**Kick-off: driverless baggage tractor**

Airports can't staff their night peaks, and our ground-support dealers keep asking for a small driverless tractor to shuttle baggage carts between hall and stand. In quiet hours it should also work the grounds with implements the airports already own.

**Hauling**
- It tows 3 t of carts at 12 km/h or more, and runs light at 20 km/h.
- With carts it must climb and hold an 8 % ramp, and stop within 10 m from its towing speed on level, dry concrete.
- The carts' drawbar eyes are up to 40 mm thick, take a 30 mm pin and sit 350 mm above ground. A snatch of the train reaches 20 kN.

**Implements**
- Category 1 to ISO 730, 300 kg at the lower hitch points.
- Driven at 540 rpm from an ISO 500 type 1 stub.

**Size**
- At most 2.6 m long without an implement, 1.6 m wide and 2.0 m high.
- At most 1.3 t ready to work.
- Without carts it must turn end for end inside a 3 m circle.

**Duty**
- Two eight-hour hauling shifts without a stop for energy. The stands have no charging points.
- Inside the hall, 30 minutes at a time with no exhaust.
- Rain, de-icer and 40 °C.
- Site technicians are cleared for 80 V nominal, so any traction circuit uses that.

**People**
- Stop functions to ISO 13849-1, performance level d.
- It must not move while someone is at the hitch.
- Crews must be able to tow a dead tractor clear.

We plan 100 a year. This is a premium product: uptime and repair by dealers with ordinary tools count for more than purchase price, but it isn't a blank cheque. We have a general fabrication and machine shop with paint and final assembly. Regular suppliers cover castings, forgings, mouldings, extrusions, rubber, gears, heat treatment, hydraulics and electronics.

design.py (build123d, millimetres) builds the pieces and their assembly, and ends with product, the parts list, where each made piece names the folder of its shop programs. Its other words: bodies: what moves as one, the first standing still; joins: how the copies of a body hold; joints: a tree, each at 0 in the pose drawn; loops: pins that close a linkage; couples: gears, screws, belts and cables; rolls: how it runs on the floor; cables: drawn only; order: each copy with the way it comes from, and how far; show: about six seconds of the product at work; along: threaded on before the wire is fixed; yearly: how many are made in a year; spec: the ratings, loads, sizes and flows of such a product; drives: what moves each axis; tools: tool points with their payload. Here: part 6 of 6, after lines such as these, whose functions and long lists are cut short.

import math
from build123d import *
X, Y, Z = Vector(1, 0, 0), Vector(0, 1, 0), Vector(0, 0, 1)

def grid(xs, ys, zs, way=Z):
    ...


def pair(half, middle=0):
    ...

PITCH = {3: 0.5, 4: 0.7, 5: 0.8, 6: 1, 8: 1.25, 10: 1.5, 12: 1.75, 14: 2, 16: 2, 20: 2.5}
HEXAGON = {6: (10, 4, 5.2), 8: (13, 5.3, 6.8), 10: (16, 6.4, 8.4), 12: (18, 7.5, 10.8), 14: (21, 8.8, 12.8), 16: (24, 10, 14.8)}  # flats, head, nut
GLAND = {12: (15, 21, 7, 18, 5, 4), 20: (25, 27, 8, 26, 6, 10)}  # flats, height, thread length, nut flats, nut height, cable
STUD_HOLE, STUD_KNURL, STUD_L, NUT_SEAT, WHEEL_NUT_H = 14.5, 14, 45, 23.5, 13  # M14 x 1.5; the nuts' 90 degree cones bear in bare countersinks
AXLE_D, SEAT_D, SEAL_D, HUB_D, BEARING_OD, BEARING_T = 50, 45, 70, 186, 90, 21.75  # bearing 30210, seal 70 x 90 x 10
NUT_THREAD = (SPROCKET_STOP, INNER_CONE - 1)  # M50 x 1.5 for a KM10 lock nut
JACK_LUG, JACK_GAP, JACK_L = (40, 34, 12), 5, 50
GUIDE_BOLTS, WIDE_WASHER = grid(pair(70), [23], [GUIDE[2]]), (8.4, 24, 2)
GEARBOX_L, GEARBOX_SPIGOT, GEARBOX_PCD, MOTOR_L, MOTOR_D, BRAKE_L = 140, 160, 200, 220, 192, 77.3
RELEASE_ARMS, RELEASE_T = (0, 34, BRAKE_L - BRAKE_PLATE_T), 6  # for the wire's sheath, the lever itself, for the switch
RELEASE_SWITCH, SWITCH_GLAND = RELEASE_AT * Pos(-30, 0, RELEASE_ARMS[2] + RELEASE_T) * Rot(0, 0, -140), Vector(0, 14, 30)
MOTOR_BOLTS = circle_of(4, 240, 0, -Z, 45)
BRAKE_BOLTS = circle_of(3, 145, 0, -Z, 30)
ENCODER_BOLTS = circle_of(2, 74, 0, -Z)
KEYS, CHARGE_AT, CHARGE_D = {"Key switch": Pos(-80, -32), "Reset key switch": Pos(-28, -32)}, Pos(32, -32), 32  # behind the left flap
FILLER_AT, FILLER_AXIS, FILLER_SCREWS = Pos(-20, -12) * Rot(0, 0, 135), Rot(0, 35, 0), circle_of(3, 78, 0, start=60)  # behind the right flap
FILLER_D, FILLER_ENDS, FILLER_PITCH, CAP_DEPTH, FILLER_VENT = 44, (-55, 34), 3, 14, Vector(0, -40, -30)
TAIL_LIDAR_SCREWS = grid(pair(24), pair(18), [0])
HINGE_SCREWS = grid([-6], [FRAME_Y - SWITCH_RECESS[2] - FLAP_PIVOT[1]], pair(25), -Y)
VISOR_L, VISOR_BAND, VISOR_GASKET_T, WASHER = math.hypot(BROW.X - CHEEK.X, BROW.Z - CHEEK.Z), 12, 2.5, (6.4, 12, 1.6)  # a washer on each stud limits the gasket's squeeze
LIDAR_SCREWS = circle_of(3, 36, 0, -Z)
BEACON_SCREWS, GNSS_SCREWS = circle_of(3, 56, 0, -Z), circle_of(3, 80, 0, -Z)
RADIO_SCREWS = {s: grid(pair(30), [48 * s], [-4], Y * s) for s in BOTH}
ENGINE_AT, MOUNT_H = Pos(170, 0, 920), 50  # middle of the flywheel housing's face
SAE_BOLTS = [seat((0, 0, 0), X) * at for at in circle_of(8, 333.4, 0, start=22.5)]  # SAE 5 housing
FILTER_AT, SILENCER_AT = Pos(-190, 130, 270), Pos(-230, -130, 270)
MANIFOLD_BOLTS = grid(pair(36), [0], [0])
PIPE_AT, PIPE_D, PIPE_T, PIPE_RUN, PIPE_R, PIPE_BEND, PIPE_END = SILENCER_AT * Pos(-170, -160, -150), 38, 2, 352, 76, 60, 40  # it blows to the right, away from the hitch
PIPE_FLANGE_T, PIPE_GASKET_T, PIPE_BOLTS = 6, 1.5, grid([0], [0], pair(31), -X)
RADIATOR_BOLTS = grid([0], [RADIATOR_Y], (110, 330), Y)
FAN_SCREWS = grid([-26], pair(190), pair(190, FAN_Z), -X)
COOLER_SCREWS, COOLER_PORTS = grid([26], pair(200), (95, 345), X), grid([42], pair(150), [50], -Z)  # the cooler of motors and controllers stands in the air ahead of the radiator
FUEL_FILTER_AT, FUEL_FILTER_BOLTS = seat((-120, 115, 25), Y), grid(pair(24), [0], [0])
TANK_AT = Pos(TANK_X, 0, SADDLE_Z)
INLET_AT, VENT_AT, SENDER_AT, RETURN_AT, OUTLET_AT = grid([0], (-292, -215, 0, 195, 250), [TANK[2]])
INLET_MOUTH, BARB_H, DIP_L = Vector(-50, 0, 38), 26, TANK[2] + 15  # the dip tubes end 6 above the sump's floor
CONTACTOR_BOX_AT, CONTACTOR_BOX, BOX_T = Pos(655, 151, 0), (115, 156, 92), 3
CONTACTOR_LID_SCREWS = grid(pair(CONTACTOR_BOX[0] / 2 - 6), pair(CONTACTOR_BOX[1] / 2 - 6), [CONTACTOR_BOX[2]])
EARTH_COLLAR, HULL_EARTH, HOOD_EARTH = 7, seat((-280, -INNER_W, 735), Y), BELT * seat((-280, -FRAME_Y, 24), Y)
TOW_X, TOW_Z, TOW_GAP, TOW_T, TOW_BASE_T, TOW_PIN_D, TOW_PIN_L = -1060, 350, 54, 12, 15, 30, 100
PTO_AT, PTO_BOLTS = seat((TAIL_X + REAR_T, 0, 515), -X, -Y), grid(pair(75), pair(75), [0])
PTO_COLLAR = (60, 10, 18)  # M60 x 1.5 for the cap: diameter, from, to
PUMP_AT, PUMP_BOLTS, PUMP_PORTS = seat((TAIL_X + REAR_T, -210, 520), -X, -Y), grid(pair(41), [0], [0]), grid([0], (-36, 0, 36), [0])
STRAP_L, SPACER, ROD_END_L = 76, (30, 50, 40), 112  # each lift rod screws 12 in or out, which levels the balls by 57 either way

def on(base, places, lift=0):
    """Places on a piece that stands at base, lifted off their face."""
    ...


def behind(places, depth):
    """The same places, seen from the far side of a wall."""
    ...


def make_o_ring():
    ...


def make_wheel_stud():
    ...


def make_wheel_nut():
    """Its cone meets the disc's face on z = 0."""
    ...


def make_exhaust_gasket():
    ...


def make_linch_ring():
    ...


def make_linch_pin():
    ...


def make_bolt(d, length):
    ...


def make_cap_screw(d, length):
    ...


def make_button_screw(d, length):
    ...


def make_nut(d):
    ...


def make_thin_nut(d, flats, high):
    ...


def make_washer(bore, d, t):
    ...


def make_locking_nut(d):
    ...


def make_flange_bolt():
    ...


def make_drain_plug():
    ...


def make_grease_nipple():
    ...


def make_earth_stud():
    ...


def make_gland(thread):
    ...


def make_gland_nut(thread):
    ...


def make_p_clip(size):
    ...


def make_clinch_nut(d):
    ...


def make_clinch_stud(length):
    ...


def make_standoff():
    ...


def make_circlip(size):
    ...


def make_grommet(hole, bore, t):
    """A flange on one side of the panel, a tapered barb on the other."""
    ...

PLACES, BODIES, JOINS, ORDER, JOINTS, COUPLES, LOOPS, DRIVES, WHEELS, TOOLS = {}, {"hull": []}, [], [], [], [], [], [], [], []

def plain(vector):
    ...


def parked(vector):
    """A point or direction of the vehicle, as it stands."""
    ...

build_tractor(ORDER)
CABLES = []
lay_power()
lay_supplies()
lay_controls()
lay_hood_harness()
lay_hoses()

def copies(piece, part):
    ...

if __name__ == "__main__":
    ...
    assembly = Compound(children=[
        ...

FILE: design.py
        *copies("Lead grommet", make_grommet(10, 6, BOX_T)),  # Lead grommet
        *copies("Weld nut M10", make_nut(10)),  # Weld nut M10
        *copies("Weld nut M12", make_nut(12)),  # Weld nut M12
        *copies("Weld nut M16", make_nut(16)),  # Weld nut M16
        *copies("Weld bung", make_nut(10)),  # Weld bung
        *copies("Linch pin", make_linch_pin()),  # Linch pin
        *copies("Linch pin ring", make_linch_ring()),  # Linch pin ring
        *copies("Circlip 20", make_circlip(20)),  # Circlip 20
        *copies("Circlip 22", make_circlip(22)),  # Circlip 22
        *copies("Circlip 45", make_circlip(45)),  # Circlip 45
        *copies("O-ring", make_o_ring()),  # O-ring

        *copies("Clinch nut M4", make_clinch_nut(4)),  # Clinch nut M4
        *copies("Clinch nut M6", make_clinch_nut(6)),  # Clinch nut M6
        *copies("Locking nut M6", make_locking_nut(6)),  # Locking nut M6
        *copies("Washer M6", make_washer(*WASHER)),  # Washer M6
        *copies("Nut M12", make_nut(12)),  # Nut M12
        *copies("Thin nut M20", make_thin_nut(20, 30, 10)),  # Thin nut M20
        *copies("Thin nut M12", make_thin_nut(12, 17, 4)),  # Thin nut M12
        *copies("Wide washer M8", make_washer(*WIDE_WASHER)),  # Wide washer M8
        *copies("Clinch stud", make_clinch_stud(12)),  # Clinch stud
        *copies("Visor stud", make_clinch_stud(16)),  # Visor stud
        *copies("Standoff", make_standoff()),  # Standoff
        *copies("Wheel stud", make_wheel_stud()),  # Wheel stud
        *copies("Wheel nut", make_wheel_nut()),  # Wheel nut
        *copies("Weld nut M6", make_nut(6)),  # Weld nut M6
        *copies("Weld nut M8", make_nut(8)),  # Weld nut M8
        *copies("Flange bolt", make_flange_bolt()),  # Flange bolt
        *copies("Drain plug", make_drain_plug()),  # Drain plug
        *copies("Grease nipple", make_grease_nipple()),  # Grease nipple
        *copies("Earth stud", make_earth_stud()),  # Earth stud
        *copies("Exhaust gasket", make_exhaust_gasket()),  # Exhaust gasket
        *copies("P-clip 12", make_p_clip(12)),  # P-clip 12
        *copies("P-clip 22", make_p_clip(22)),  # P-clip 22
        *copies("Gland M12", make_gland(12)),  # Gland M12
        *copies("Gland nut M12", make_gland_nut(12)),  # Gland nut M12
        *copies("Gland M20", make_gland(20)),  # Gland M20
        *copies("Gland nut M20", make_gland_nut(20)),  # Gland nut M20
        *copies("Bolt M10x20", make_bolt(10, 20)),  # Bolt M10x20
        *copies("Bolt M10x25", make_bolt(10, 25)),  # Bolt M10x25
        *copies("Bolt M12x100", make_bolt(12, 100)),  # Bolt M12x100
        *copies("Bolt M12x25", make_bolt(12, 25)),  # Bolt M12x25
        *copies("Bolt M12x50", make_bolt(12, JACK_L)),  # Bolt M12x50
        *copies("Bolt M16x45", make_bolt(16, 45)),  # Bolt M16x45
        *copies("Bolt M6x12", make_bolt(6, 12)),  # Bolt M6x12
        *copies("Bolt M6x16", make_bolt(6, 16)),  # Bolt M6x16
        *copies("Bolt M8x12", make_bolt(8, 12)),  # Bolt M8x12
        *copies("Bolt M8x16", make_bolt(8, 16)),  # Bolt M8x16
        *copies("Button screw M6x12", make_button_screw(6, 12)),  # Button screw M6x12
        *copies("Button screw M8x20", make_button_screw(8, 20)),  # Button screw M8x20
        *copies("Cap screw M10x25", make_cap_screw(10, 25)),  # Cap screw M10x25
        *copies("Cap screw M12x30", make_cap_screw(12, 30)),  # Cap screw M12x30
        *copies("Cap screw M3x8", make_cap_screw(3, 8)),  # Cap screw M3x8
        *copies("Cap screw M4x10", make_cap_screw(4, 10)),  # Cap screw M4x10
        *copies("Cap screw M4x12", make_cap_screw(4, 12)),  # Cap screw M4x12
        *copies("Cap screw M4x8", make_cap_screw(4, 8)),  # Cap screw M4x8
        *copies("Cap screw M5x10", make_cap_screw(5, 10)),  # Cap screw M5x10
        *copies("Cap screw M5x16", make_cap_screw(5, 16)),  # Cap screw M5x16
        *copies("Cap screw M8x20", make_cap_screw(8, 20)),  # Cap screw M8x20
        *copies("Cap screw M8x90", make_cap_screw(8, 90)),  # Cap screw M8x90
    ])


# ---------------------------------------------------------------- the product
def made(folder, material, finish, **more):
    return {"folder": folder, "material": material, "finish": finish, **more}


def bought(name, material, finish, grams, **more):
    return {"bought": name, "material": material, "finish": finish, "grams": grams, **more}


def threads(d, places, depth, pitch=None, outside=False):
    return [{"male": outside, "d": d, "pitch": pitch or PITCH[d], "from": plain(at.position), "to": plain((at * Pos(0, 0, -depth)).position)} for at in places]


def male(d, start, end, pitch=None):
    return threads(d, [Pos(0, 0, start)], start - end, pitch, True)


STEEL, STRONG, SHEET, LIGHT = "mild steel S235", "structural steel S355", "steel DC01", "aluminium 5052-H32"
YELLOW, BLACK, GREY = "#f2a900 paint", "#1d2026 paint", "#8a8f94 paint"
GEARBOX = "planetary gearbox 12.5:1, 1000 N m, splined output JIS D 2001 45 x 34 x 1.25"
MOTOR = "water-cooled permanent-magnet traction motor 80 V 10 kW, 75 N m peak, with winding thermistor"
BRAKE = "spring-applied motor brake with steel friction plate, hand release, seats for a release switch and an encoder, springs for 45 N m, 24 V 50 W"
ENCODER = "absolute hollow-shaft encoder 58 mm, bore 12, SSI with 1024 sin/cos periods, 5 V"
BEARING = "taper roller bearing 30210, 50 x 90 x 21.75"
TAKE_OFF = "water-cooled take-off gear motor 80 V 10 kW, 540 rpm"
CYLINDER = "hydraulic cylinder 40/25 x 125, fork ends, with load-holding valve and stroke sensor, 180 bar"
FAN = "brushless radiator fan motor 12 V 300 W with 350 mm impeller and shroud"
STOP = "emergency stop button 22 mm, 82 mm palm head, latching, 2 NC"
ENCLOSURE = "polycarbonate enclosure 156 x 115 x 95 with gasketed lid and knock-outs, IP67"
HINGE = "concealed torque hinge 0.5 N m"
LIDAR = "32-beam lidar 100 x 100, 24 V 12 W"
CAMERA = "stereo camera, 400 mm base, 24 V 6 W"
HEAD_LAMP, LIGHT_BAR = "sealed LED work lamp 12 V 18 W", "sealed LED light bar 12 V 18 W"
BEACON, GNSS = "amber LED beacon 12 V 10 W, with base gasket", "dual-band satellite antenna 150 mm, with base gasket"

product = {
    "name": "Autonomous airport baggage tractor",
    "yearly": 100,
    # screws in tapped holes, weld nuts and clinch nuts carry a patch of locking compound
    "pieces": {
        "Belly plate": made("belly_plate", STEEL, BLACK),
        "Front wall": made("front_wall", STEEL, BLACK),
        "Left case wall": made("left_case_wall", STEEL, BLACK),
        "Right case wall": made("right_case_wall", STEEL, BLACK),
        "Battery ledge": made("battery_ledge", STEEL, BLACK),
        "Cross member": made("cross_member", STEEL, BLACK),
        "Nose plate": made("nose_plate", STEEL, BLACK),
        "Nose recess": made("nose_recess", STEEL, BLACK),
        "Hood lug": made("hood_lug", STEEL, BLACK),
        "Tank saddle": made("tank_saddle", STEEL, BLACK),
        "Take-off guard": made("take_off_guard", STEEL, BLACK),
        "Case lid": made("case_lid", LIGHT, "aluminium"),
        "Inspection cover": made("inspection_cover", STEEL, BLACK),
        "Radiator bracket": made("radiator_bracket", STEEL, BLACK),
        "Tank strap": made("tank_strap", STEEL, BLACK),
        "Battery clamp": made("battery_clamp", STEEL, BLACK),
        "Side plate": made("side_plate", STRONG, BLACK),
        "Axle doubler": made("axle_doubler", STRONG, BLACK),
        "Gearbox doubler": made("gearbox_doubler", STRONG, BLACK),
        "Side rib": made("side_rib", STRONG, BLACK),
        "Jack lug": made("jack_lug", STRONG, BLACK),
        "Rear plate": made("rear_plate", STRONG, BLACK),
        "Rear rib": made("rear_rib", STRONG, BLACK),
        "Rear rail": made("rear_rail", STRONG, BLACK),
        "Rear gusset": made("rear_gusset", STRONG, BLACK),
        "Boss M8": made("boss_m8", STRONG, BLACK),
        "Boss M12": made("boss_m12", STRONG, BLACK),
        "Link lug": made("link_lug", STRONG, BLACK),
        "Cylinder lug": made("cylinder_lug", STRONG, BLACK),
        "Top link cheek": made("top_link_cheek", STRONG, BLACK),
        "Tow base": made("tow_base", STRONG, BLACK),
        "Tow web": made("tow_web", STRONG, BLACK),
        "Tow jaw": made("tow_jaw", STRONG, BLACK),
        "Rockshaft": made("rockshaft", STRONG, BLACK),
        "Lift crank": made("lift_crank", STRONG, BLACK),
        "Lift arm": made("lift_arm", STRONG, BLACK),
        "Lower link": made("lower_link", STRONG, BLACK),
        "Link slide": made("link_slide", STRONG, BLACK),
        "Strap spacer": made("strap_spacer", STRONG, BLACK),
        "Lift strap": made("lift_strap", STRONG, BLACK),
        "Roof": made("roof", SHEET, YELLOW),
        "Front ledge": made("front_ledge", SHEET, YELLOW),
        "Rear ledge": made("rear_ledge", SHEET, YELLOW),
        "Left brow": made("left_brow", SHEET, YELLOW),
        "Right brow": made("right_brow", SHEET, YELLOW),
        "Left flank": made("left_flank", SHEET, YELLOW),
        "Right flank": made("right_flank", SHEET, YELLOW),
        "Left frame": made("left_frame", SHEET, YELLOW),
        "Right frame": made("right_frame", SHEET, YELLOW),
        "Visor frame": made("visor_frame", SHEET, YELLOW),
        "Switch recess": made("switch_recess", SHEET, YELLOW),
        "Filler recess": made("filler_recess", SHEET, YELLOW),
        "Spill pipe": made("spill_pipe", STEEL, YELLOW),
        "Tail panel": made("tail_panel", SHEET, YELLOW),
        "Engine lid": made("engine_lid", SHEET, YELLOW),
        "Front panel": made("front_panel", SHEET, YELLOW),
        "Rear panel": made("rear_panel", SHEET, YELLOW),
        "Switch flap": made("switch_flap", SHEET, YELLOW),
        "Duct side": made("duct_side", LIGHT, BLACK),
        "Duct roof": made("duct_roof", LIGHT, BLACK),
        "Duct floor": made("duct_floor", LIGHT, BLACK),
        "Stop recess": made("stop_recess", SHEET, BLACK),
        "Mask": made("mask", SHEET, BLACK),
        "Camera recess": made("camera_recess", SHEET, BLACK),
        "Lamp recess": made("lamp_recess", SHEET, BLACK),
        "Tail pipe": made("tail_pipe", "stainless steel 304", "stainless steel"),
        "Pipe flange": made("pipe_flange", "stainless steel 304", "stainless steel"),
        "Exhaust guard": made("exhaust_guard", "stainless steel 304", "stainless steel"),
        "Cross tube": made("cross_tube", STEEL, YELLOW),
        "Mast bearer": made("mast_bearer", STEEL, YELLOW),
        "Computer rack": made("computer_rack", SHEET, YELLOW),
        "Hoist bar": made("hoist_bar", STEEL, YELLOW),
        "Rim half": made("rim_half", STRONG, YELLOW),
        "Valve rim half": made("valve_rim_half", STRONG, YELLOW),
        "Wheel disc": made("wheel_disc", STRONG, YELLOW),
        "Deck": made("deck", STEEL, GREY),
        "Battery tray": made("battery_tray", STEEL, GREY),
        "Bulkhead": made("bulkhead", SHEET, GREY),
        "Shelf": made("shelf", SHEET, GREY),
        "Shelf leg": made("shelf_leg", SHEET, GREY),
        "Axle housing": made("axle_housing", "ductile iron", BLACK),
        "Axle": made("axle", "alloy steel 42CrMo4", "#6b4a26 paint", threads=male(AXLE_D, *NUT_THREAD, 1.5)),  # quenched and tempered at the forge
        "End washer": made("end_washer", STRONG, "steel"),
        "Rockshaft block": made("rockshaft_block", "ductile iron", BLACK),
        "Pivot pin": made("pivot_pin", "steel C45", "zinc steel"),
        "Link pin": made("link_pin", "steel C45", "zinc steel"),
        "Top link pin": made("top_link_pin", "steel C45", "zinc steel"),
        "Tow pin": made("tow_pin", "alloy steel 42CrMo4", "zinc steel"),
        "Chain guide": made("chain_guide", "acetal (POM)", "white plastic"),
        "Lid gasket": made("lid_gasket", "foam", "black foam"),  # closed-cell nitrile, like the six below
        "Cover gasket": made("cover_gasket", "foam", "black foam"),
        "Visor gasket": made("visor_gasket", "foam", "black foam"),
        "Tank pad": made("tank_pad", "foam", "black foam"),
        "Battery pad": made("battery_pad", "foam", "black foam"),
        "Board gasket": made("board_gasket", "foam", "black foam"),
        "Cable seal": made("cable_seal", "foam", "black foam"),
        "Heat mat": made("heat_mat", "felt", "grey felt"),  # foil-faced glass-fibre felt
        "Fuel tank": made("fuel_tank", "HDPE", "#e8e4d8 plastic"),
        "Cooling plate": made("cooling_plate", "aluminium 6063-T6", "aluminium"),
        "Coolant tube": made("coolant_tube", "aluminium 3003-O", "aluminium"),
        "Mast post": made("mast_post", "aluminium 6063-T6", "aluminium"),
        "Mast plate": made("mast_plate", LIGHT, "aluminium"),
        "Antenna bracket": made("antenna_bracket", LIGHT, "aluminium"),
        "Front glass": made("front_glass", "PC", "#565e66 plastic"),  # smoked and hard-coated: the display shines through it
        "Stop board": made("stop_board", "FR4", "green plastic"),
        "Board cover": made("board_cover", "PA12", "grey plastic"),
        "Tyre": bought("tubeless tractor tyre 8.3-20, R-1 lugs", "rubber", "black rubber", 23000),
        "Tyre valve": bought("snap-in tyre valve TR413", "rubber", "black rubber", 10),
        "Bearing cup": bought(BEARING, "bearing steel 100Cr6", "ground steel", 178),
        "Bearing cone": bought(BEARING, "bearing steel 100Cr6", "ground steel", 362),
        "Shaft seal": bought("rotary shaft seal 70 x 90 x 10, type A, nbr", "rubber", "black rubber", 55),
        "Lock nut": bought("self-locking shaft nut M50 x 1.5", "steel C45", "zinc steel", 190, threads=threads(AXLE_D, [Pos(0, 0, 14)], 14, 1.5)),
        "Sprocket": bought("sprocket 16B-1, 30 teeth, splined bore JIS D 2001 45 x 34 x 1.25", "steel C45", "steel", 5000),
        "Twin pinion": bought("double sprocket for two 16B-1 chains, 15 teeth, hardened, splined bore JIS D 2001 45 x 34 x 1.25", "steel C45", "steel", 3000),
        "Short chain": bought("roller chain 16B-1, simplex, 54 pitches", "steel", "grey steel", 3700),
        "Long chain": bought("roller chain 16B-1, simplex, 74 pitches", "steel", "grey steel", 5070),
        "Gearbox case": bought(GEARBOX, "cast iron", GREY, 11000, threads=threads(12, on(Pos(0, 0, -GEARBOX_L), MOTOR_BOLTS), 16)),
        "Gearbox output": bought(GEARBOX, "steel C45", "steel", 5000),
        "Gearbox input": bought(GEARBOX, "steel C45", "steel", 1000),
        "Motor stator": bought(MOTOR, "aluminium A380", "aluminium", 20000, threads=threads(8, on(Pos(0, 0, -MOTOR_L), BRAKE_BOLTS), 18)),
        "Motor rotor": bought(MOTOR, "steel C45", "steel", 10000),
        "Brake body": bought(BRAKE, "mild steel S235", "zinc steel", 7150, threads=threads(4, on(Pos(0, 0, -BRAKE_L), ENCODER_BOLTS), 10) + threads(12, [RELEASE_SWITCH], RELEASE_T, 1)),
        "Brake disc": bought(BRAKE, "steel C45", "blackened steel", 578),
        "Release handle": bought("twist-to-lock T-handle with Bowden cable, M12 barrel", "steel", "#c4122a paint", 180, threads=male(12, 0, -34)),
        "Release switch": bought("sealed plunger switch M12 x 1, two separate contacts, 24 V 2 A, IP67", "brass C360", "chrome", 70, threads=male(12, 12, -24, 1)),
        "Encoder": bought(ENCODER, "aluminium A380", "aluminium", 220),
        "Encoder hub": bought(ENCODER, "steel C45", "steel", 70),
        "Breather": bought("gear case breather M10", "brass C360", "brass", 20, threads=male(10, 0, -8)),
        "Access plug": bought("blind grommet 32 mm for a 5 mm panel, nbr", "rubber", "black rubber", 8),
        "Take-off drive": bought(TAKE_OFF, "aluminium A380", GREY, 30000, threads=threads(12, PTO_BOLTS, 18) + male(*PTO_COLLAR, 1.5)),
        "Take-off shaft": bought(TAKE_OFF, "steel C45", "steel", 4000),
        "Take-off cap": bought("screw-on cap for a 35 mm take-off stub, M60 x 1.5", "PA6", "black plastic", 65, threads=threads(PTO_COLLAR[0], [Pos(0, 0, PTO_COLLAR[2])], PTO_COLLAR[2] - PTO_COLLAR[1], 1.5)),
        "Power pack": bought("hydraulic power pack 80 V 1200 W, 2.3 l/min, 180 bar, with soft-start CAN controller, safe torque off and spring-centred 24 V valves", "aluminium A380", GREY, 7000, threads=threads(10, PUMP_BOLTS, 18)),
        "Cylinder barrel": bought(CYLINDER, "steel", BLACK, 2200),
        "Cylinder rod": bought(CYLINDER, "steel", "chrome", 1300),
        "Ball end": bought("weld-on lower link ball end, category 1", "structural steel S355", BLACK, 700),
        "Rod end": bought("lift rod end, category 1 ball, M20 shank", "steel C45", "zinc steel", 650, threads=male(20, -40, -ROD_END_L)),
        "Stay": bought("linkage stabiliser: turnbuckle with lock nut and two cranked swivel eyes, 310 to 390 mm", "steel", "zinc steel", 1000),
        "Top link": bought("top link, category 1, 400 to 600 mm", "steel", "zinc steel", 2300),
        "R-clip": bought("R-clip 6 mm, for 26 to 32 mm pin, DIN11024, zinc-plated", "spring steel", "zinc steel", 62),
        "Tow pin handle": bought("slotted spring pin ISO 8752 12 x 160", "spring steel", "zinc steel", 90),
        "Engine": bought("three-cylinder water-cooled diesel engine 22 kW at 3000 rpm, SAE 5, with fuel feed pump and 12 V starter", "cast iron", "#46586a paint", 93000, threads=threads(10, SAE_BOLTS, 18) + threads(8, on(FILTER_AT, MANIFOLD_BOLTS) + on(SILENCER_AT, MANIFOLD_BOLTS) + on(FUEL_FILTER_AT, FUEL_FILTER_BOLTS), 16)),
        "Generator": bought("permanent-magnet flywheel generator 80 V 20 kW, SAE 5", "aluminium A380", "aluminium", 28000),
        "Engine mount": bought("rubber buffer mount 50 x 50 M10, stud and tapped hole", "rubber", "black rubber", 190, threads=male(10, 0, -20) + threads(10, [Pos(0, 0, MOUNT_H)], 14)),
        "Air filter": bought("cyclone air filter 130 mm with elbow", "PA6", "black plastic", 1300),
        "Silencer": bought("exhaust silencer 130 x 300 with elbow, in 10 mm steel-clad lagging", "mild steel S235", "grey steel", 4200, threads=threads(8, on(SILENCER_AT.inverse() * PIPE_AT, PIPE_BOLTS), 18)),
        "Radiator": bought("aluminium radiator 440 x 440", "aluminium 3003-H14", "aluminium", 3800, threads=threads(8, RADIATOR_BOLTS + on(Rot(0, 0, 180), RADIATOR_BOLTS), 16) + threads(6, FAN_SCREWS + COOLER_SCREWS, 12)),
        "Motor cooler": bought("aluminium water cooler 340 x 300 x 48 with header tank and filler cap, 4 kW at 25 K", "aluminium 3003-H14", "aluminium", 2900),
        "Coolant pump": bought("brushless coolant pump 12 V 30 W, 8 l/min, with foot", "PA6-GF30", "black plastic", 520),
        "Fan shroud": bought(FAN, "PA6", "black plastic", 1600),
        "Fan rotor": bought(FAN, "PA6", "black plastic", 600),
        "Filler neck": bought("angled flange filler neck, 44 mm thread, for 38 mm hose, with vent spigot", "aluminium A380", "aluminium", 250, threads=threads(FILLER_D, [FILLER_AXIS * Pos(0, 0, FILLER_ENDS[1])], CAP_DEPTH, FILLER_PITCH, True) + threads(4, on(Pos(), FILLER_SCREWS, -2), 8)),
        "Fuel cap": bought("vented fuel cap 44 mm", "PA6", "black plastic", 25, threads=threads(FILLER_D, [Pos()], CAP_DEPTH, FILLER_PITCH)),
        "Tank inlet": bought("spin-weld inlet elbow for 38 mm hose", "HDPE", "#e8e4d8 plastic", 60),
        "Dip tube": bought("spin-weld hose barb with dip tube, 6 mm bore", "HDPE", "black plastic", 40),
        "Vent barb": bought("spin-weld hose barb, 6 mm bore", "HDPE", "black plastic", 7),
        "Level sender": bought("tubular fuel level sender 385 mm with push-in grommet, 10 to 180 ohm", "PA6", "black plastic", 190),
        "Fuel filter": bought("diesel filter and water separator with primer and shut-off cock", "aluminium A380", "aluminium", 850),
        "Traction battery": bought("lithium iron phosphate battery 80 V 80 Ah with protection board (BMS) on CAN, internal fuse, thermistors, charge enable contact and raised, sealed plug terminals", "aluminium 5052-H32", "#27466e paint", 56000),
        "Starter battery": bought("sealed lead (AGM) starter battery 12 V 55 Ah, size L2", "PP", "black plastic", 13000),
        "Motor controller": bought("AC motor controller 80 V 350 A, CAN, with two-channel safe torque off and sealed terminals, IP67", "aluminium A380", BLACK, 2600),
        "Converter 24 V": bought("sealed DC converter 80 V to 24 V 600 W with enable input", "aluminium A380", "aluminium", 1100),
        "Converter 12 V": bought("sealed DC converter 80 V to 13.8 V 600 W with enable input", "aluminium A380", "aluminium", 1100),
        "Bus block": bought("two-pole bus bar box 600 A with glands and a 30 A branch fuse, IP67", "PA6-GF30", "#d2601a plastic", 1900),
        "Contactor": bought("sealed contactor 500 A with precharge and mirror contact, 24 V coil", "PA6-GF30", "black plastic", 450),
        "Charge relay": bought("sealed two-pole DC relay 40 A 125 V, 12 V coil, IP67", "PA6-GF30", "black plastic", 220),
        "Contactor box": bought(ENCLOSURE, "PC", "grey plastic", 260, threads=threads(4, CONTACTOR_LID_SCREWS, 10)),
        "Contactor lid": bought(ENCLOSURE, "PC", "grey plastic", 65),
        "Main fuse": bought("panel-mount pull-out service disconnect with fuse 355 A 125 V, two plug terminals, touch-proof, padlockable, IP67", "PA6-GF30", "black plastic", 350),
        "Power plug": bought("angled single-pole battery plug 350 A for 70 mm2, touch-proof, keyed, latching, IP67", "PA6-GF30", "#d2601a plastic", 110),
        "Fuse block": bought("sealed fuse block 125 V with fuses 15, 15, 30 and 50 A and a minus bar, IP67", "PA6-GF30", "black plastic", 90),
        "Computer": bought("fanless navigation computer 100 TOPS with satellite receiver, 24 V 60 W", "aluminium A380", BLACK, 2800),
        "Switch box": bought("solid-state power distribution module, CAN, 12 and 24 V, 16 fused outputs to 50 A", "aluminium A380", BLACK, 600),
        "Junction box": bought("polycarbonate terminal box 160 x 150 x 70 with 40 terminals and glands, IP67", "PC", "grey plastic", 650),
        "Hood socket": bought("heavy-duty modular socket, size 16 B, in a surface housing with locking lever: 2 x 40 A, 12 x 10 A and 25 signal contacts, IP65", "aluminium A380", GREY, 480),
        "Hood plug": bought("heavy-duty modular plug, size 16 B, with top gland: 2 x 40 A, 12 x 10 A and 25 signal contacts, IP65", "aluminium A380", GREY, 380),
        "Safety controller": bought("vehicle safety controller, PL d, with speed monitor, 12 inputs, 2 test pulses, 4 outputs, CANopen Safety, IP67, 24 V 5 W", "aluminium A380", YELLOW, 500),
        "Inertial unit": bought("inertial unit, CAN, 24 V 1 W", "aluminium A380", "#d2601a paint", 90),
        "Drawbar sensor": bought("ultrasonic reflex barrier, 20 to 150 mm, with antivalent outputs, IP67, 24 V 1 W", "PBT-GF30", "black plastic", 40),
        "Radio modem": bought("cellular and Wi-Fi modem with radio stop receiver, 24 V 6 W", "aluminium A380", "aluminium", 280),
        "Damper": bought("rubber buffer mount 15 x 15 M4, stud 10 mm and tapped hole", "rubber", "black rubber", 8, threads=male(4, 0, -10) + threads(4, [Pos(0, 0, 15)], 6)),
        "Display": bought("outdoor LED matrix display 608 x 320, 24 V 60 W", "aluminium A380", "black plastic", 2400),
        "Stereo camera": bought(CAMERA, "aluminium A380", BLACK, 1500),
        "Lens ring": bought(CAMERA, "aluminium A380", GREY, 30),
        "Head lamp": bought(HEAD_LAMP, "aluminium A380", BLACK, 260, threads=threads(6, grid(pair(18), [0], [0]), 11, outside=True)),
        "Head lamp lens": bought(HEAD_LAMP, "PC", "white plastic", 20),
        "Light bar": bought(LIGHT_BAR, "aluminium A380", BLACK, 300, threads=threads(6, grid(pair(60), [0], [0]), 11, outside=True)),
        "Light bar lens": bought(LIGHT_BAR, "PC", "white plastic", 24),
        "Lidar": bought(LIDAR, "aluminium A380", "aluminium", 880, threads=threads(4, LIDAR_SCREWS, 10)),
        "Lidar window": bought(LIDAR, "PC", "black plastic", 120),
        "Tail lidar": bought("hemispherical near-field lidar 65 x 65 with two guard-field outputs and base gasket, IP67, 24 V 8 W", "aluminium A380", BLACK, 270, threads=threads(4, behind(TAIL_LIDAR_SCREWS, 0), 10)),
        "Beacon": bought(BEACON, "aluminium A380", "black plastic", 250, threads=threads(5, BEACON_SCREWS, 12)),
        "Beacon lens": bought(BEACON, "PC", "#e2480e plastic", 90),
        "Tail lamp": bought("amber flashing LED lamp with sounder, 22 mm panel mount, IP65, 12 V 3 W", "PC", "#e2480e plastic", 80, threads=male(22, 0, -16, 1.5)),
        "Satellite antenna": bought(GNSS, "aluminium A380", "aluminium", 320, threads=threads(5, GNSS_SCREWS, 12)),
        "Antenna dome": bought(GNSS, "ASA", "white plastic", 80),
        "Radio antenna": bought("cellular and Wi-Fi panel antenna", "aluminium A380", "#30343a plastic", 260, threads=threads(4, RADIO_SCREWS[1] + RADIO_SCREWS[-1], 10)),
        "Stop button": bought(STOP, "PA6", "black plastic", 60, threads=male(22, 0, -16, 1.5)),
        "Stop button head": bought(STOP, "PA6", "#c4122a plastic", 50),
        "Key switch": bought("key switch 22 mm, stay-put, 24 V 6 A", "PA6", "black plastic", 60, threads=male(22, 0, -16, 1.5)),
        "Reset key switch": bought("key switch 22 mm, spring return, 24 V 6 A", "PA6", "black plastic", 60, threads=male(22, 0, -16, 1.5)),
        "Charge socket": bought("touch-proof sealed charging socket 32 mm with cap: two poles 30 A 125 V, two pilot pins, plug switch 2 NC", "PA6", "black plastic", 95, threads=male(CHARGE_D, 0, -16, 1.5)),
        "Panel nut": bought("panel nut M22 x 1.5", "PA6", "grey plastic", 4, threads=threads(22, [Pos(0, 0, 6)], 6, 1.5)),
        "Socket nut": bought("panel nut M32 x 1.5", "PA6", "grey plastic", 6, threads=threads(CHARGE_D, [Pos(0, 0, 7)], 7, 1.5)),
        "Hinge base": bought(HINGE, "steel", "zinc steel", 100, threads=threads(4, HINGE_SCREWS, 8)),
        "Hinge leaf": bought(HINGE, "steel", "zinc steel", 35),
        "Bulkhead grommet": bought("push-in rubber cable grommet 40 / 32, 2 mm panel", "rubber", "black rubber", 7),
        "Generator grommet": bought("push-in rubber cable grommet 60 / 50, 2 mm panel", "rubber", "black rubber", 12),
        "Duct grommet": bought("push-in rubber cable grommet 20 / 15, 1.5 mm panel", "rubber", "black rubber", 2),
        "Tube grommet": bought("push-in rubber grommet 20 / 16, 2 mm panel", "rubber", "black rubber", 2),
        "Belly grommet": bought("push-in rubber hose grommet 20 / 16, 4 mm panel, nbr", "rubber", "black rubber", 2),
        "Tail grommet": bought("push-in rubber cable grommet 20 / 15, 8 mm panel", "rubber", "black rubber", 3),
        "Power grommet": bought("sealing rubber cable grommet 20 / 16, 3 mm panel, IP67", "rubber", "black rubber", 2),
        "Lead grommet": bought("sealing rubber cable grommet 10 / 6, 3 mm panel, IP67", "rubber", "black rubber", 1),
        "Weld nut M10": bought("hexagon weld nut M10", "mild steel S235", BLACK, 10, threads=threads(10, [Pos(0, 0, HEXAGON[10][2])], HEXAGON[10][2])),
        "Weld nut M12": bought("hexagon weld nut M12", "mild steel S235", BLACK, 15, threads=threads(12, [Pos(0, 0, HEXAGON[12][2])], HEXAGON[12][2])),
        "Weld nut M16": bought("hexagon weld nut M16", "mild steel S235", BLACK, 32, threads=threads(16, [Pos(0, 0, HEXAGON[16][2])], HEXAGON[16][2])),
        "Weld bung": bought("aluminium weld-on bung M10", LIGHT, "aluminium", 3.5, threads=threads(10, [Pos(0, 0, HEXAGON[10][2])], HEXAGON[10][2])),
        "Linch pin": bought("linch pin 4.5 x 28 with spring ring, zinc-plated", "mild steel S235", "zinc steel", 9),
        "Linch pin ring": bought("linch pin 4.5 x 28 with spring ring, zinc-plated", "spring steel", "zinc steel", 3),
        "Circlip 20": bought("shaft circlip DIN 471 20 x 1.2", "spring steel", "blackened steel", 1.3, flexible=True),
        "Circlip 22": bought("shaft circlip DIN 471 22 x 1.2", "spring steel", "blackened steel", 1.5, flexible=True),
        "Circlip 45": bought("shaft circlip DIN 471 45 x 1.75", "spring steel", "blackened steel", 7.2, flexible=True),
        "O-ring": {"bought": "ORING 165x3"},
        "Clinch nut M4": {"bought": "CLINCH M4"},
        "Clinch nut M6": {"bought": "CLINCH M6"},
        "Locking nut M6": {"bought": "ISO7040 M6"},
        "Washer M6": {"bought": "ISO7089 M6"},
        "Nut M12": {"bought": "ISO4032 M12"},
        "Thin nut M20": {"bought": "ISO4035 M20"},
        "Thin nut M12": bought("sensor lock nut M12 x 1", "brass C360", "chrome", 4, threads=threads(12, [Pos(0, 0, 4)], 4, 1)),
        "Wide washer M8": bought("large washer ISO 7093 M8, 8.4 x 24 x 2", "steel", "zinc steel", 6),
        "Clinch stud": {"bought": "STUD M6x12"},
        "Visor stud": {"bought": "STUD M6x16", "finish": BLACK},
        "Standoff": {"bought": "STANDOFF M3x10"},
        "Wheel stud": bought("knurled press-in wheel stud M14 x 1.5 x 45, class 10.9", "bolt steel 23MnB4", "zinc steel", 76, threads=male(14, -STUD_KNURL, -STUD_L, 1.5)),
        "Wheel nut": bought("wheel nut M14 x 1.5 with 90 degree cone, class 10", "bolt steel 23MnB4", "zinc steel", 24, threads=threads(14, [Pos(0, 0, WHEEL_NUT_H)], WHEEL_NUT_H + 3.5, 1.5)),
        "Weld nut M6": bought("hexagon weld nut M6", "mild steel S235", BLACK, 3, threads=threads(6, [Pos(0, 0, HEXAGON[6][2])], HEXAGON[6][2])),
        "Weld nut M8": bought("hexagon weld nut M8", "mild steel S235", YELLOW, 5, threads=threads(8, [Pos(0, 0, HEXAGON[8][2])], HEXAGON[8][2])),
        "Flange bolt": bought("serrated hex flange bolt M14 x 25, class 10.9, DIN 6921", "bolt steel 23MnB4", "zinc steel", 66, threads=male(14, 0, -25)),
        "Drain plug": bought("magnetic drain plug M12 with captive sealing ring", "steel", "zinc steel", 18, threads=male(12, 0, -12)),
        "Grease nipple": bought("grease nipple M6, DIN 71412 A, straight", "steel", "zinc steel", 3.1, threads=male(6, 0, -5.5)),
        "Earth stud": bought("weld-on earth stud M6 with collar", "mild steel S235", "zinc steel", 8, threads=male(6, EARTH_COLLAR + 10, EARTH_COLLAR)),
        "Exhaust gasket": bought("two-bolt exhaust flange gasket 38 mm, steel-clad graphite", "stainless steel 304", "grey steel", 14),
        "P-clip 12": bought("P-clip 12 mm, band 20 wide, rubber-lined steel, M8", "steel", "zinc steel", 14),
        "P-clip 22": bought("P-clip 22 mm, band 20 wide, rubber-lined steel, M8", "steel", "zinc steel", 21),
        "Gland M12": bought("cable gland M12 x 1.5, cable 3.5 to 7 mm, nylon, IP68, sold without locknut", "PA6", "black plastic", 4, threads=male(12, 0, -GLAND[12][2], 1.5)),
        "Gland nut M12": bought("gland locknut M12 x 1.5, nylon", "PA6", "black plastic", 1, threads=threads(12, [Rot(180, 0, 0)], GLAND[12][4], 1.5)),
        "Gland M20": bought("cable gland M20 x 1.5, cable 7 to 13 mm, nylon, IP68, sold without locknut", "PA6", "black plastic", 13, threads=male(20, 0, -GLAND[20][2], 1.5)),
        "Gland nut M20": bought("gland locknut M20 x 1.5, nylon", "PA6", "black plastic", 2, threads=threads(20, [Rot(180, 0, 0)], GLAND[20][4], 1.5)),
        "Bolt M10x20": {"bought": "ISO4017 M10x20"},
        "Bolt M10x25": {"bought": "ISO4017 M10x25"},
        "Bolt M12x100": {"bought": "ISO4017 M12x100"},
        "Bolt M12x25": {"bought": "ISO4017 M12x25"},
        "Bolt M12x50": {"bought": "ISO4017 M12x50"},
        "Bolt M16x45": {"bought": "ISO4017 M16x45"},
        "Bolt M6x12": {"bought": "ISO4017 M6x12"},
        "Bolt M6x16": {"bought": "ISO4017 M6x16"},
        "Bolt M8x12": {"bought": "ISO4017 M8x12"},
        "Bolt M8x16": {"bought": "ISO4017 M8x16"},
        "Button screw M6x12": {"bought": "ISO7380 M6x12"},
        "Button screw M8x20": {"bought": "ISO7380 M8x20"},
        "Cap screw M10x25": {"bought": "ISO4762 M10x25"},
        "Cap screw M12x30": {"bought": "ISO4762 M12x30"},
        "Cap screw M3x8": {"bought": "ISO4762 M3x8"},
        "Cap screw M4x10": {"bought": "ISO4762 M4x10"},
        "Cap screw M4x12": {"bought": "ISO4762 M4x12"},
        "Cap screw M4x8": {"bought": "ISO4762 M4x8"},
        "Cap screw M5x10": {"bought": "ISO4762 M5x10"},
        "Cap screw M5x16": {"bought": "ISO4762 M5x16"},
        "Cap screw M8x20": {"bought": "ISO4762 M8x20"},
        "Cap screw M8x90": {"bought": "ISO4762 M8x90"},
    },
    "bodies": BODIES,
    "joins": JOINS,
    "joints": JOINTS,
    "loops": LOOPS,
    "couples": COUPLES,
    "drives": DRIVES,
    "rolls": {"along": parked(X), "wheels": WHEELS, "driven_by": "front left wheel"},
    "tools": TOOLS,
    # 80 V, 280 A (460 A peak), neither pole on the hull: traction battery > main fuse 355 A (the isolator) > two contactors > bus block (70 mm2)
    #   > four controllers (50 mm2) and the power pack (17 A, fused at 30).
    #   Between main fuse and contactors: fuse block > both converters (15 A each) and the charge relay > charge socket (30 A).
    #   The relay's coil is fed by the charger's pilot pins through the battery's charge enable contact, so the socket is dead without a plug, and before one is out.
    #   Controllers, right to left: left motor, take-off, generator, right motor. Their 150 C cables, each with a thermistor pair, are 3 x 35 mm2; the generator's is 3 x 70 (230 A).
    #   Each encoder has a 6 mm cable to its motor's controller, which gives it 5 V and has learnt the magnets' angle from it on the bench.
    # 24 V, 25 A: converter > switch box > stop board and safety controller 6 A, computer 4.5 A, display 2.5 A.
    #   The computer feeds both lidars, stereo camera, satellite antenna and modem, and the safety controller feeds inertial unit and drawbar sensor, each through its data cable.
    # 12 V, 43 A: converter and starter battery (50 A fuse) > switch box > fan 25 A, lamps 5 A, coolant pump 2.5 A, beacon 1 A, engine solenoids; the starter hangs on the battery.
    # Hood: its leads end on the computer or in the junction box, and pass from there to the hull through the hood plug; the main fuse has two plugs of its own.
    # Key: one pole feeds the safety controller; the other wakes the switch box from the starter battery, and that enables both converters. With the key out all of them are off.
    # Stop: four stop buttons, the radio stop, the charge socket's plug switch and both brakes' release switches lie in two separately pulsed loops of the safety controller,
    #   which also watches the computer over CAN. It works two channels of force-guided relays on the stop board, and takes a reset only when these and both contactors read back open.
    #   Each channel feeds one contactor, one brake (2.1 A) and one torque-off input of the controllers and the power pack; A also feeds the lift's valves, B the engine's run line.
    #   It allows no start, turn or lift while the tail lidar sees someone at the hitch, and only after the tail lamp has flashed and sounded.
    # Coolant, 8 l/min: motor cooler > pump > right motor > left motor > the controllers' cooling plate > take-off > motor cooler; 3.3 kW in all.
    # Diesel: filler > tank > dip tube > filter > engine > second dip tube. A spill: filler recess > spill pipe > hose > out under the belly.
    "cables": CABLES,
    "order": ORDER,
    "show": [
        {"light": True, "seconds": 0.5},
        {"move": {"lift": 65}, "seconds": 1},
        {"move": {"left drive": 360, "right drive": 360, "fan": 1440}, "seconds": 3, "steady": True},
        {"move": {"lift": -50, "take-off": 720}, "seconds": 1.5},
    ],
    "spec": {"grams": 970000, "size": [2200, 1400, None], "volts": 80,
             "flows": [{"of": "diesel", "bar": 0, "in": parked((TANK_AT * INLET_AT).position + INLET_MOUTH + X * 5), "out": parked((TANK_AT * OUTLET_AT).position + Z * 20), "open": {}, "bore": 5}],
             "loads": [{"on": "Tow pin-1", "newtons": 20000, "way": parked(-X), "at": parked((TOW_X, 0, TOW_Z))}]},  # a snatch of the cart train; the tyres slip at 8300
}
